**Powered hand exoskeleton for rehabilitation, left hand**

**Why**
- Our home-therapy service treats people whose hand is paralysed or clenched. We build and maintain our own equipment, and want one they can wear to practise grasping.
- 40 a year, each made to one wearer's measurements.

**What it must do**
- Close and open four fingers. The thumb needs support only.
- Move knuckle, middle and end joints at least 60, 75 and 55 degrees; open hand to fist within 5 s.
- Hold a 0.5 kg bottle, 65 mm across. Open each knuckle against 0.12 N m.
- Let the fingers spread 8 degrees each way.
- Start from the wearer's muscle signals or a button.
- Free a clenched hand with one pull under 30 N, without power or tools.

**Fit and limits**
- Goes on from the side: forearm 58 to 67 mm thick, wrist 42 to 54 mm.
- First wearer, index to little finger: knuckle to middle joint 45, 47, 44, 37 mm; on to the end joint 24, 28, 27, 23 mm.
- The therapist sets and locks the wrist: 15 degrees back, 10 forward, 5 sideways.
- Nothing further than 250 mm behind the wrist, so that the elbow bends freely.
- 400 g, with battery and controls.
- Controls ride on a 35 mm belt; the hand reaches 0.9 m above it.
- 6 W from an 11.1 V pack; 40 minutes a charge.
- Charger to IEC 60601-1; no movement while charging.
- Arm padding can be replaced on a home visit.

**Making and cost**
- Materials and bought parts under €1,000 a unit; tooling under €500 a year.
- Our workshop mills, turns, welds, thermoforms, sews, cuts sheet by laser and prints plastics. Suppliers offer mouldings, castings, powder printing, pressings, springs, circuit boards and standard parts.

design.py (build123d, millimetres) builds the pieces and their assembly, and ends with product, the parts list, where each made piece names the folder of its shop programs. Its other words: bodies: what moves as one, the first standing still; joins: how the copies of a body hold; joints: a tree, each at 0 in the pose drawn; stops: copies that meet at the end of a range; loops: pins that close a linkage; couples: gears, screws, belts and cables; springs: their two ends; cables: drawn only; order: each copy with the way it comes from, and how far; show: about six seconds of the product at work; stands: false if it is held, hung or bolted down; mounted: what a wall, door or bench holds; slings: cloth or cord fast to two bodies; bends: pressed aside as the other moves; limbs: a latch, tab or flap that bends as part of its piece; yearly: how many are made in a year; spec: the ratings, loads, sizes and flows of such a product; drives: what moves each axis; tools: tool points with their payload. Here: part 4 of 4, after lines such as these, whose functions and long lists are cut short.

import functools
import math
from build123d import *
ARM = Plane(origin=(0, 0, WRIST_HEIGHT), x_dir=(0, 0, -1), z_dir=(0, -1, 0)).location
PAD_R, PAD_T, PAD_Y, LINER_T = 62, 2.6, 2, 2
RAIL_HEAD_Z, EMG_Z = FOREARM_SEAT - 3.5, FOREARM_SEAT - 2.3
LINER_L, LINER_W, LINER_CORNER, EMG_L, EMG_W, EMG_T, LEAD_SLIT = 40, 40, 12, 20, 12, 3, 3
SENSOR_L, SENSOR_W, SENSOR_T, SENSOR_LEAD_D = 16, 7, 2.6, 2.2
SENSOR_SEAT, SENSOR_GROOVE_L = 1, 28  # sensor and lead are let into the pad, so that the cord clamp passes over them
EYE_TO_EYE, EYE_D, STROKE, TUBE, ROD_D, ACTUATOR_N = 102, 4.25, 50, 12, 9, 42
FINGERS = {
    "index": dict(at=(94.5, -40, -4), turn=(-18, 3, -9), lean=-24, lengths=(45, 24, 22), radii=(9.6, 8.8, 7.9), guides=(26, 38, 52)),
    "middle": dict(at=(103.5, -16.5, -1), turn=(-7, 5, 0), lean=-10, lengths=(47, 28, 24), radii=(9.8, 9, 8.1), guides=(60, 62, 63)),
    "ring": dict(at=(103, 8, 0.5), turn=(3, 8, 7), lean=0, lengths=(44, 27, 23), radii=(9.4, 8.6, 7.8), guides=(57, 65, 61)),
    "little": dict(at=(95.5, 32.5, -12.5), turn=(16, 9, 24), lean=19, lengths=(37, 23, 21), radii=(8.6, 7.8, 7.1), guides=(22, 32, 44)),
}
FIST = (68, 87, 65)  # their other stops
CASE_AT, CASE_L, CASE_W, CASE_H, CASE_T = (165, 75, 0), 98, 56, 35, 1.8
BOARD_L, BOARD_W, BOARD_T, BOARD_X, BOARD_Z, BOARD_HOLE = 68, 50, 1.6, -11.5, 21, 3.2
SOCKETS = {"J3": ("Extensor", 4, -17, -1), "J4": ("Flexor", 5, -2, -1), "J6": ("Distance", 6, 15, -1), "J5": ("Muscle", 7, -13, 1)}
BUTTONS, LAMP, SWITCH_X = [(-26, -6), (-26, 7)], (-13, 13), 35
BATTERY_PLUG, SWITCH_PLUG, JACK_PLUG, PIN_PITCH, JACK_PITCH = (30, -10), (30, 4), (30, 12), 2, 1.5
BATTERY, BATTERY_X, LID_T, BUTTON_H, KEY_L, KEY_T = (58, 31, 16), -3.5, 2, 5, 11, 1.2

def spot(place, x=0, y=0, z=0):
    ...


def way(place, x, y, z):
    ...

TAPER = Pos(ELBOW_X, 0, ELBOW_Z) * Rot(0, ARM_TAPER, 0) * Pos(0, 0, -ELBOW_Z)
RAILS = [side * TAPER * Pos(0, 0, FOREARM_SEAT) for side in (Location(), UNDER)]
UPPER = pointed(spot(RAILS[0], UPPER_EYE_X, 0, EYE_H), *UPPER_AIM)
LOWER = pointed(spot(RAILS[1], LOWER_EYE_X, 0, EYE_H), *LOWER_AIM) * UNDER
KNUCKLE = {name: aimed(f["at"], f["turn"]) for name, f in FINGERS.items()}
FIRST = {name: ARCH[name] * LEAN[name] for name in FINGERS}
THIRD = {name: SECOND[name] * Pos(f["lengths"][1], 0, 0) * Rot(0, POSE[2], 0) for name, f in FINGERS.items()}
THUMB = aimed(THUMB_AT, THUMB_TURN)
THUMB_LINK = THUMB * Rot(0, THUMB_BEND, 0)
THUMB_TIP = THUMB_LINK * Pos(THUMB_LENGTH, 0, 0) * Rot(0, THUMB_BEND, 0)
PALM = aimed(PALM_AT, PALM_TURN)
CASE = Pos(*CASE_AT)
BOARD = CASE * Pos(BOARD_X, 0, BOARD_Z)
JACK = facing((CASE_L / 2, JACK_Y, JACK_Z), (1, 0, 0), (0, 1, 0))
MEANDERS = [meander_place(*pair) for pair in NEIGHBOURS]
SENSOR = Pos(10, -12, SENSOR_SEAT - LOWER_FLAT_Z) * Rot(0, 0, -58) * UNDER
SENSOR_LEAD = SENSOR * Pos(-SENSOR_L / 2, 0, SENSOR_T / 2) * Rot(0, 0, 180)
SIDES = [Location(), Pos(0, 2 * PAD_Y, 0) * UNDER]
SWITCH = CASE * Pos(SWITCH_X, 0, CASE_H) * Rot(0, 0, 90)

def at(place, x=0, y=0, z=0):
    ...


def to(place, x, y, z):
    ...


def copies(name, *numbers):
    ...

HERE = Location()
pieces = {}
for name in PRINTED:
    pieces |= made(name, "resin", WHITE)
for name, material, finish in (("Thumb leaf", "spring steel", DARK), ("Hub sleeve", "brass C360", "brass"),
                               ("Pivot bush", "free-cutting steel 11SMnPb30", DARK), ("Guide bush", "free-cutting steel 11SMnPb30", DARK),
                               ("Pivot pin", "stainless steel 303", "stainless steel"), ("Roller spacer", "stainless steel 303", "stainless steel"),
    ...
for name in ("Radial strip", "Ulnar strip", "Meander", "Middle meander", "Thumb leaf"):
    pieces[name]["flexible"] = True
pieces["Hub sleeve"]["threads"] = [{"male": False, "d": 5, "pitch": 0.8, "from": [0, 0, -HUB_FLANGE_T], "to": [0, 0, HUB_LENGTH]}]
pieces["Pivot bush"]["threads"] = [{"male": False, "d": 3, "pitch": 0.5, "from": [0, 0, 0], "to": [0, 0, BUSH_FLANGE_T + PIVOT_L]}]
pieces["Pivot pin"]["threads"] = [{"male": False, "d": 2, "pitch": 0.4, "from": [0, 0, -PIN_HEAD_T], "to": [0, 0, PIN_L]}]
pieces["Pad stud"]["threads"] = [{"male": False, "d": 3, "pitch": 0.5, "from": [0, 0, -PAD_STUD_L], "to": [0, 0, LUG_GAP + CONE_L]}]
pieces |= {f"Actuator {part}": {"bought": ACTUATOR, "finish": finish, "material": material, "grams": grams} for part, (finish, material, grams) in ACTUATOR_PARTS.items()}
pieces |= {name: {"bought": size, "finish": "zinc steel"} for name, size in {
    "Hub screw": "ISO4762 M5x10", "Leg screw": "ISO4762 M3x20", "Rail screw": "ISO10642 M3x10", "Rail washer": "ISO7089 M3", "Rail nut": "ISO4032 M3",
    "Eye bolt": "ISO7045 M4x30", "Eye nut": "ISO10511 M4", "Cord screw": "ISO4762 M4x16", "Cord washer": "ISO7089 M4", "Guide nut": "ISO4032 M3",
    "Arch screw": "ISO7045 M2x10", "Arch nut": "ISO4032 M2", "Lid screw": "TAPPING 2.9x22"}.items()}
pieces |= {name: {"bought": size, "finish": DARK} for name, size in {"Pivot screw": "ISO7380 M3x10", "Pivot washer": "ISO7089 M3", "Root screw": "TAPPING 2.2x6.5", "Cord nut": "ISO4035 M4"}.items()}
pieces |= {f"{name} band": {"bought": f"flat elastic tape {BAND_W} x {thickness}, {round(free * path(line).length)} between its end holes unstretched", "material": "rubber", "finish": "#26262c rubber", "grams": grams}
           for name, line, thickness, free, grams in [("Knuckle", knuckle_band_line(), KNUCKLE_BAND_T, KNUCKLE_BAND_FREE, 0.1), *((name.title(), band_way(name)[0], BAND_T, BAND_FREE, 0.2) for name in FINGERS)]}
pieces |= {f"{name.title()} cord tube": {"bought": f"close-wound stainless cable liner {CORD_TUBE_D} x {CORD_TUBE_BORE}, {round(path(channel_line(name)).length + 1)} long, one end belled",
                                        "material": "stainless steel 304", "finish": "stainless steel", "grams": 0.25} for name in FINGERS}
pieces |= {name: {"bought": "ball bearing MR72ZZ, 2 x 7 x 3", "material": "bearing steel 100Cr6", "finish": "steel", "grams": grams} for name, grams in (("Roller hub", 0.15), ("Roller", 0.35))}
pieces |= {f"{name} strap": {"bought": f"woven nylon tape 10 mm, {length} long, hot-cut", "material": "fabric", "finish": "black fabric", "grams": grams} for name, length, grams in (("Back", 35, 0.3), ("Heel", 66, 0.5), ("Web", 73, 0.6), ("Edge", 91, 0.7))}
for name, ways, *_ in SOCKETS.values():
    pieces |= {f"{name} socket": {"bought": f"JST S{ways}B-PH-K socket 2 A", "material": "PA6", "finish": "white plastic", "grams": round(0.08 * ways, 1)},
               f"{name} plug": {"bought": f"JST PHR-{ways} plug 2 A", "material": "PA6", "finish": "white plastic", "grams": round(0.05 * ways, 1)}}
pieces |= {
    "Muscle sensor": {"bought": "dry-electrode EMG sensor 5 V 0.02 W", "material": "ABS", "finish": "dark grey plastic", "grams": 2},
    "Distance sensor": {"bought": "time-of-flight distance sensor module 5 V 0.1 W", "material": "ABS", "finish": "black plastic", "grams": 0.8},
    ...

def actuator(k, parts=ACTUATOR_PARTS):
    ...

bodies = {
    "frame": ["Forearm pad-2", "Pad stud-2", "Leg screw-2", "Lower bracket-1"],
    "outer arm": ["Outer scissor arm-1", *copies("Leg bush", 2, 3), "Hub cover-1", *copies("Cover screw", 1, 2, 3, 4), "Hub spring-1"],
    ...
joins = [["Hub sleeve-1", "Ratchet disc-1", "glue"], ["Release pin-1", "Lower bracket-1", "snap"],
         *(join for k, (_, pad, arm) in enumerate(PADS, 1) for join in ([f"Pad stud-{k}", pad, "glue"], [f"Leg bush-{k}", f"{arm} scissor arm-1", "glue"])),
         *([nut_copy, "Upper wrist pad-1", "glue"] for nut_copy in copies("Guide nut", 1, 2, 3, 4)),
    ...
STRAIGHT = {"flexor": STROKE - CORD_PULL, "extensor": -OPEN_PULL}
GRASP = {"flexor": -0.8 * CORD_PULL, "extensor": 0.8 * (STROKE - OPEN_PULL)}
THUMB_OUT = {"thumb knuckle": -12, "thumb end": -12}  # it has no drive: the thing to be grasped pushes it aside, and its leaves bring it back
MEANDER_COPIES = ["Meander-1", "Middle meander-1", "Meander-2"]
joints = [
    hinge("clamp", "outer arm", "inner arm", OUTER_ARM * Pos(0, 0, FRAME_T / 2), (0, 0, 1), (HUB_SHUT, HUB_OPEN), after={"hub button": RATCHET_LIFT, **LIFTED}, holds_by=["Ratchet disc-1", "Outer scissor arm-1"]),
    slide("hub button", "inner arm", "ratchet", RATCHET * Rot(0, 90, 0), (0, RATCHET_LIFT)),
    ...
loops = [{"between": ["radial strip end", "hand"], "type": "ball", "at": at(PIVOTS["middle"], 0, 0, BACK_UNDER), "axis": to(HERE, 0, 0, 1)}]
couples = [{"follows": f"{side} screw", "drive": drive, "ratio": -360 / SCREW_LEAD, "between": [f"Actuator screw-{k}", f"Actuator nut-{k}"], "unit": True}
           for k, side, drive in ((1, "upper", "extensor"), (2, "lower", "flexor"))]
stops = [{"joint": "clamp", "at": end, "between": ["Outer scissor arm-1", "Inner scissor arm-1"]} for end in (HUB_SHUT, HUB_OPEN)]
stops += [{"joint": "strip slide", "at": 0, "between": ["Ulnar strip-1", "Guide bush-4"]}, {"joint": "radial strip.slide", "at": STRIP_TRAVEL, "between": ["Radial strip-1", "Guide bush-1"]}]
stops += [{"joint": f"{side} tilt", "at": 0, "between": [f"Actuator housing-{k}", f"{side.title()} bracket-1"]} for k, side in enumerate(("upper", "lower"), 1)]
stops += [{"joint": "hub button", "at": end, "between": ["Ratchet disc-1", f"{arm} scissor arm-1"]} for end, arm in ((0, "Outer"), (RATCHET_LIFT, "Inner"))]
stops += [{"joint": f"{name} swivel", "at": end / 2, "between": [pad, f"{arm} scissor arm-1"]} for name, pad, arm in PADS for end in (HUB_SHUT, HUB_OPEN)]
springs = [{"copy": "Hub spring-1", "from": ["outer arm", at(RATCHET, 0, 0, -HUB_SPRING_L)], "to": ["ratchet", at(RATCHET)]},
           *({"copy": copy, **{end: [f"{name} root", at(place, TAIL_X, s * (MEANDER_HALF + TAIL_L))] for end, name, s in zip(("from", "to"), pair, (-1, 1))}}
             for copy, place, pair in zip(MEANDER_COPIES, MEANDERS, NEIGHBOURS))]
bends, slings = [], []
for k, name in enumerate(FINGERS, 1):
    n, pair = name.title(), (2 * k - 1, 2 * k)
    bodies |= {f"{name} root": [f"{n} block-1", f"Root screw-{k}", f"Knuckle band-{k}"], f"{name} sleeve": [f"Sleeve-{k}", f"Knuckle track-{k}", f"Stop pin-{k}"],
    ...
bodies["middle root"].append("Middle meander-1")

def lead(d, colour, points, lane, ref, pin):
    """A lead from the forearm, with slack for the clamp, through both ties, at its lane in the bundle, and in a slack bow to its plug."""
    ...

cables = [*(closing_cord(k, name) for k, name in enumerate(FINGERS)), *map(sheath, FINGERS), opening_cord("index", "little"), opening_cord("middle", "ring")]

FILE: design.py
for pin_number, colour in enumerate(("#b01c30", "#e8e8e8", "#23238c", "#151515")):
    o = 1.1 * (pin_number - 1.5)
    cables.append(lead(1.1, colour, [("upper actuator", spot(UPPER, 6, o, 7.2), way(UPPER, -1, 0, 0)), ("upper actuator", spot(UPPER, -1, o, 7.6), (-1, 0, 0.2)), ("upper forearm pad", (-144 - o, -8, 55), (-0.3, -1, -0.1)),
                                     ("upper forearm pad", (-151 - o, -46, 42), (-0.3, -0.7, -1)), ("frame", (-160 - o, -52, -14), (-0.1, 0.4, -1))], (1.7, o - 0.7), "J3", pin_number))
    cables.append(lead(1.1, colour, [("lower actuator", spot(LOWER, 6, -o, 7.2), way(LOWER, -1, 0, 0)), ("lower actuator", spot(LOWER, -1, -o, 7.4), way(LOWER, -1, 0, 0)),
                                     # a loop that lets the released actuator go 50 mm forward
                                     ("frame", (-163 + o, -14 + o, -62), (0, -1, -0.1)), ("frame", (-162 + o, -30, -54), (0, 0, 1)), ("frame", (-159 + o, -14, -45), (0.1, 1, 0))], (2.8, -o), "J4", pin_number))
cables += [lead(1.2, "#dddddd", [*(("upper forearm pad", spot(TAPER, x, PAD_Y, EMG_Z - 1.7), way(TAPER, -1, 0, 0)) for x in (-EMG_L / 2, -28)), ("frame", (-172, -48, 2), (0, 0, -1))], (0.6, 2.2), "J5", 1),
           lead(1.2, "#dddddd", [*(("frame", spot(SIDES[1] * TAPER, x, PAD_Y, EMG_Z - 1.7), way(SIDES[1] * TAPER, -1, 0, 0)) for x in (-EMG_L / 2, -28)), ("frame", (-162, -5, -37), (0, -0.2, -1))], (0.6, 0), "J5", 2),
           lead(SENSOR_LEAD_D, "#2b3470", [*(("lower wrist pad", spot(SENSOR_LEAD, x), way(SENSOR_LEAD, 1, 0, 0)) for x in (0, 0.75 * SENSOR_GROOVE_L)), ("frame", (-55, 56, -46), (-1, 0, -0.15)), ("lower actuator", (-128, 12, -62), (-1, -0.7, 0)),
                                 ("frame", (-157, -12, -56), (-0.6, 0, 1))], (4.4, 0), "J6", 2.5)]


def inner_wire(colour, start, heading, header, pin, pitch=PIN_PITCH):
    """A wire inside the case, round the board's edge and down into its plug."""
    x, y = header[0], header[1] + pitch * pin
    points = [(start, heading), (spot(BOARD, x + 8, y, 4), [0, 0, 1]), (spot(BOARD, x + 4, y, 10), [-1, 0, 0]), (spot(BOARD, x, y, BOARD_T), [0, 0, -1])]
    return {"d": 1.1, "finish": colour + " plastic", "through": [["frame", list(p), d] for p, d in points]}


cables += [inner_wire(colour, spot(BOARD, BATTERY_X + BATTERY[0] / 2, BATTERY_PLUG[1] + PIN_PITCH * k, -8), [1, 0, 0], BATTERY_PLUG, k) for k, colour in enumerate(("red", "black", "yellow"))]
cables += [inner_wire("red", spot(SWITCH, 7 * k - 3.5, 2.4, -16), [-1, 0, 0], SWITCH_PLUG, k) for k in (0, 1)]
cables += [inner_wire(colour, spot(CASE * JACK, 3 * k - 1.5, 0, -13), [-1, 0, 0], JACK_PLUG, k, JACK_PITCH) for k, colour in enumerate(("red", "black"))]


def put(names, place=None, heading=None, travel=30, **more):
    names = [names] if isinstance(names, str) else names
    return {"put": names, **({"from": to(place, *heading), "travel": travel} if heading else {}), **more}


def group(name, *steps):
    return {"group": name, "steps": list(steps)}


def keyed(k, name, side):
    """A meander drops into the block that is there; the next finger comes in from the side, and rises onto its other key."""
    place = ARM * MEANDERS[k - 1]
    return [put(MEANDER_COPIES[k - 1], MEANDERS[k - 1], BACK), {"put": [f"@{name}"], "path": [list(way(place, 0, 0, -1) * 8), list(way(place, 0, side, 0) * 60)]}]


BACK, PALMAR, RADIAL, ULNAR, DISTAL, PROXIMAL = (0, 0, 1), (0, 0, -1), (0, -1, 0), (0, 1, 0), (1, 0, 0), (-1, 0, 0)
order = []
for k, name in enumerate(FINGERS, 1):
    n, pair, knuckle = name.title(), (2 * k - 1, 2 * k), KNUCKLE[name]
    order.append(group(name, put(f"{n} clip-1"), put(f"{n} cap-1", THIRD[name], DISTAL), put(f"Pivot pin-{2 * k}", FIRST[name], RADIAL), put(f"{n} arch-1", FIRST[name], PROXIMAL), put(f"Pivot pin-{2 * k - 1}", FIRST[name], RADIAL),
                       put(copies("Link screw", *pair), FIRST[name], ULNAR),
                       *(group(f"roller {j}", put([f"Roller hub-{j}", f"Roller-{j}"])) for j in pair),
                       group(f"{name} sleeve", put(f"Sleeve-{k}"), put(f"Knuckle track-{k}", knuckle, BACK), *(put(f"@roller {j}", knuckle, RADIAL) for j in pair)),
                       put(f"@{name} sleeve", knuckle, PROXIMAL, 50, turn={"at": at(knuckle), "axis": to(knuckle, *RADIAL), "angle": 80}),
                       put(copies("Roller spacer", 4 * k - 3, 4 * k - 1), knuckle, RADIAL), put(copies("Roller spacer", 4 * k - 2, 4 * k), knuckle, ULNAR),
                       put(copies("Arch screw", *pair), knuckle, RADIAL), put(copies("Arch nut", *pair), knuckle, ULNAR), put(f"{n} block-1", knuckle, PROXIMAL, 45), put(f"Stop pin-{k}", knuckle, PALMAR),
                       put(f"{n} band-1", in_place="opened")))
order += [
    group("thumb", put("Thumb link-1"), put("Thumb leaf-1", THUMB_LINK, PROXIMAL), put("Thumb leaf-2", THUMB_LINK, DISTAL), put("Thumb base-1", THUMB, PROXIMAL), put("Thumb tip-1", THUMB_TIP, DISTAL)),
    group("radial fingers", put("@middle"), *keyed(1, "index", -1)), group("ulnar fingers", put("@ring"), *keyed(3, "little", 1)),
    # The middle meander covers the back plate's sole with its stitches, and a root screw's head covers the meander's key
    group("hand", put("Back plate-1"), put("@radial fingers", HERE, PALMAR, 50), put("@ulnar fingers", HERE, PALMAR, 50), put(copies("Pivot bush", 1, 2), HERE, PALMAR),
          put("Edge strap-1", in_place="tied"), put("Middle meander-1", MEANDERS[1], BACK),
          *(step for k, name in enumerate(FINGERS, 1) for step in (put(f"Knuckle band-{k}", in_place="opened"), put(f"Root screw-{k}", KNUCKLE[name], BACK))),
          *(put(names, HERE, BACK) for names in (copies("Pivot washer", 1, 2), "Radial strip-1", "Ulnar strip-1", copies("Pivot washer", 3, 4), copies("Pivot screw", 1, 2))))]
for k, label, bracket_copy, side in ((1, "upper", "Upper bracket-1", RAILS[0]), (2, "lower", "Lower bracket-1", RAILS[1])):
    pair = (2 * k - 1, 2 * k)
    order.append(group(f"{label} forearm pad", put(f"Forearm pad-{k}"), put(f"Pad stud-{k}", HERE, RADIAL), put(copies("Rail screw", *pair), side, PALMAR), put(bracket_copy, side, BACK),
                       put(copies("Rail washer", *pair), side, BACK), put(copies("Rail nut", *pair), side, BACK), put(f"Muscle sensor-{k}", side, PALMAR), put(f"Forearm liner-{k}", side, PALMAR)))
order += [
    group("upper wrist pad", put("Upper wrist pad-1"), put("Pad stud-3", HERE, RADIAL), put(copies("Guide nut", 1, 2, 3, 4), HERE, PALMAR), put("Wrist liner-1", HERE, PALMAR)),
    group("lower wrist pad", put("Lower wrist pad-1"), put("Pad stud-4", HERE, RADIAL), put("Wrist liner-2", HERE, BACK), put("Distance sensor-1", SENSOR, BACK)),
    group("controller", put("Controller case-1"), {"put": ["Charging jack-1"], "from": [1, 0, 0], "travel": 20}, {"put": ["Jack nut-1"], "path": [[-13, 0, 0], [0, 0, 35]]},
          *({"put": [name], "from": [0, 0, 1], "travel": 40} for name in ("Battery-1", "Battery pad-1", "Battery guard-1")),
          group("board", put("Controller board-1"), {"put": [f"{name} socket-1" for name, *_ in SOCKETS.values()], "from": [0, 0, 1], "travel": 15}), {"put": ["@board"], "from": [0, 0, 1], "travel": 20},
          group("lid", put("Controller lid-1"), {"put": ["Main switch-1"], "from": [0, 0, 1], "travel": 25}), {"put": ["@lid"], "from": [0, 0, 1], "travel": 25},
          {"put": copies("Lid screw", 1, 2, 3, 4), "from": [0, 0, 1], "travel": 25}, *({"put": [f"{name} plug-1"], "from": [0, side, 0], "travel": 15} for name, _, _, side in SOCKETS.values())),
    group("cord clamp", put("Cord screw-1"), put("Cord washer-1", HERE, RADIAL), put("Cord nut-1", HERE, RADIAL)),  # it is drawn tight on the cords off the rod
    group("palm bar", put("Palm bar-1"), *(put(f"{name.title()} cord tube-1", in_place="threaded") for name in FINGERS)),
    group("ratchet", put("Ratchet disc-1"), put("Hub sleeve-1", HERE, ULNAR), put("Hub washer-1", HERE, RADIAL), put("Hub screw-1", HERE, RADIAL)),
    put("Outer scissor arm-1"), *(put(names, HERE, ULNAR) for names in ("@ratchet", "Inner scissor arm-1", "Hub spring-1", "Hub cover-1", copies("Cover screw", 1, 2, 3, 4), copies("Leg bush", 1, 2, 3, 4))),
    *(put(f"@{name} pad", HERE, ULNAR) for name in ("upper forearm", "lower forearm", "upper wrist", "lower wrist")), put([*copies("Leg screw", 1, 2), *copies("Wrist screw", 1, 2)], HERE, RADIAL),
    put("@hand", HERE, BACK, 100), put(copies("Guide bush", 1, 2, 3, 4), HERE, BACK), put(copies("Guide screw", 1, 2, 3, 4), HERE, BACK),
    put(actuator(1), HERE, BACK), put(actuator(2), HERE, PALMAR), put("Eye bolt-1", HERE, RADIAL, 50), put("Eye nut-1", HERE, ULNAR), put("Release pin-1", HERE, ULNAR),
    put("@cord clamp", HERE, ULNAR), {"put": ["Release nut-1"], "path": [list(way(ARM, *RADIAL) * 9), list(way(ARM, *PALMAR) * 30)]},
    put("Web strap-1", in_place="opened"), put("Back strap-1", in_place="opened"), put("@thumb", THUMB, BACK, 60), put("Heel strap-1", in_place="tied"), put("@palm bar", PALM, PALMAR, 5),
    {"put": ["@controller"], "from": [1, 0, 0], "travel": 30}, put(copies("Lead tie", 1, 2), in_place="tied")]

product = {
    "name": "Hand rehabilitation exoskeleton",
    "yearly": 40,
    "pieces": pieces,
    "bodies": bodies,
    "joins": joins,
    "joints": joints,
    "stops": stops,
    "loops": loops,
    "couples": couples,
    "slings": slings,
    "bends": bends,
    # Each key meets its button at 2 degrees, and presses it in by a further 0.25 mm
    "limbs": [{"name": f"{name} key", "of": "Controller lid-1", "box": [[BOARD_X + x - 4, y - 4, BOARD_Z], [BOARD_X + x + KEY_L - 0.5, y + 4, CASE_H + 1]],
               "at": list(spot(CASE, BOARD_X + x + KEY_L - 0.5, y, CASE_H - KEY_T / 2)), "axis": [0, -1, 0], "range": [0, 2]} for name, (x, y) in zip(("open", "close"), BUTTONS)],
    "springs": springs,
    "drives": [{"joint": joint, "by": [f"Actuator tube-{k}", f"Actuator rod-{k}"], "rated": ACTUATOR_N, "peak": ACTUATOR_N, "speed": 13} for k, joint in ((1, "extensor"), (2, "flexor"))],
    "tools": [{"on": "Middle cap-1", "at": at(THIRD["middle"], FINGERS["middle"]["lengths"][2]), "payload_kg": 0.5}],
    "cables": cables,
    "order": order,
    "show": [{"move": {**STRAIGHT, **THUMB_OUT}, "seconds": 0.8}, {"move": {**GRASP, **dict.fromkeys(THUMB_OUT, 0)}, "seconds": 3.3}, {"move": dict.fromkeys(GRASP, 0), "seconds": 2.7}],
    "stands": False,
    "mounted": ["Forearm pad-2"],  # nothing is bolted down: the wearer's forearm carries all four pads
    "spec": {"grams": 400, "volts": 11.1, "watts": 6,
             "loads": [*({"joint": f"{name} slide", "newtons": ACTUATOR_N} for name in FINGERS),
                       *({"on": f"{side} bracket-1", "newtons": ACTUATOR_N, "way": to(place, *DISTAL), "at": at(place)} for side, place in (("Upper", UPPER), ("Lower", LOWER)))],
             "work": [{"drive": "flexor", "by": "motor", "out": "middle MCP", "travel": FIST[0] - 1, "newtons": 180, "rated": ACTUATOR_N}]},
}
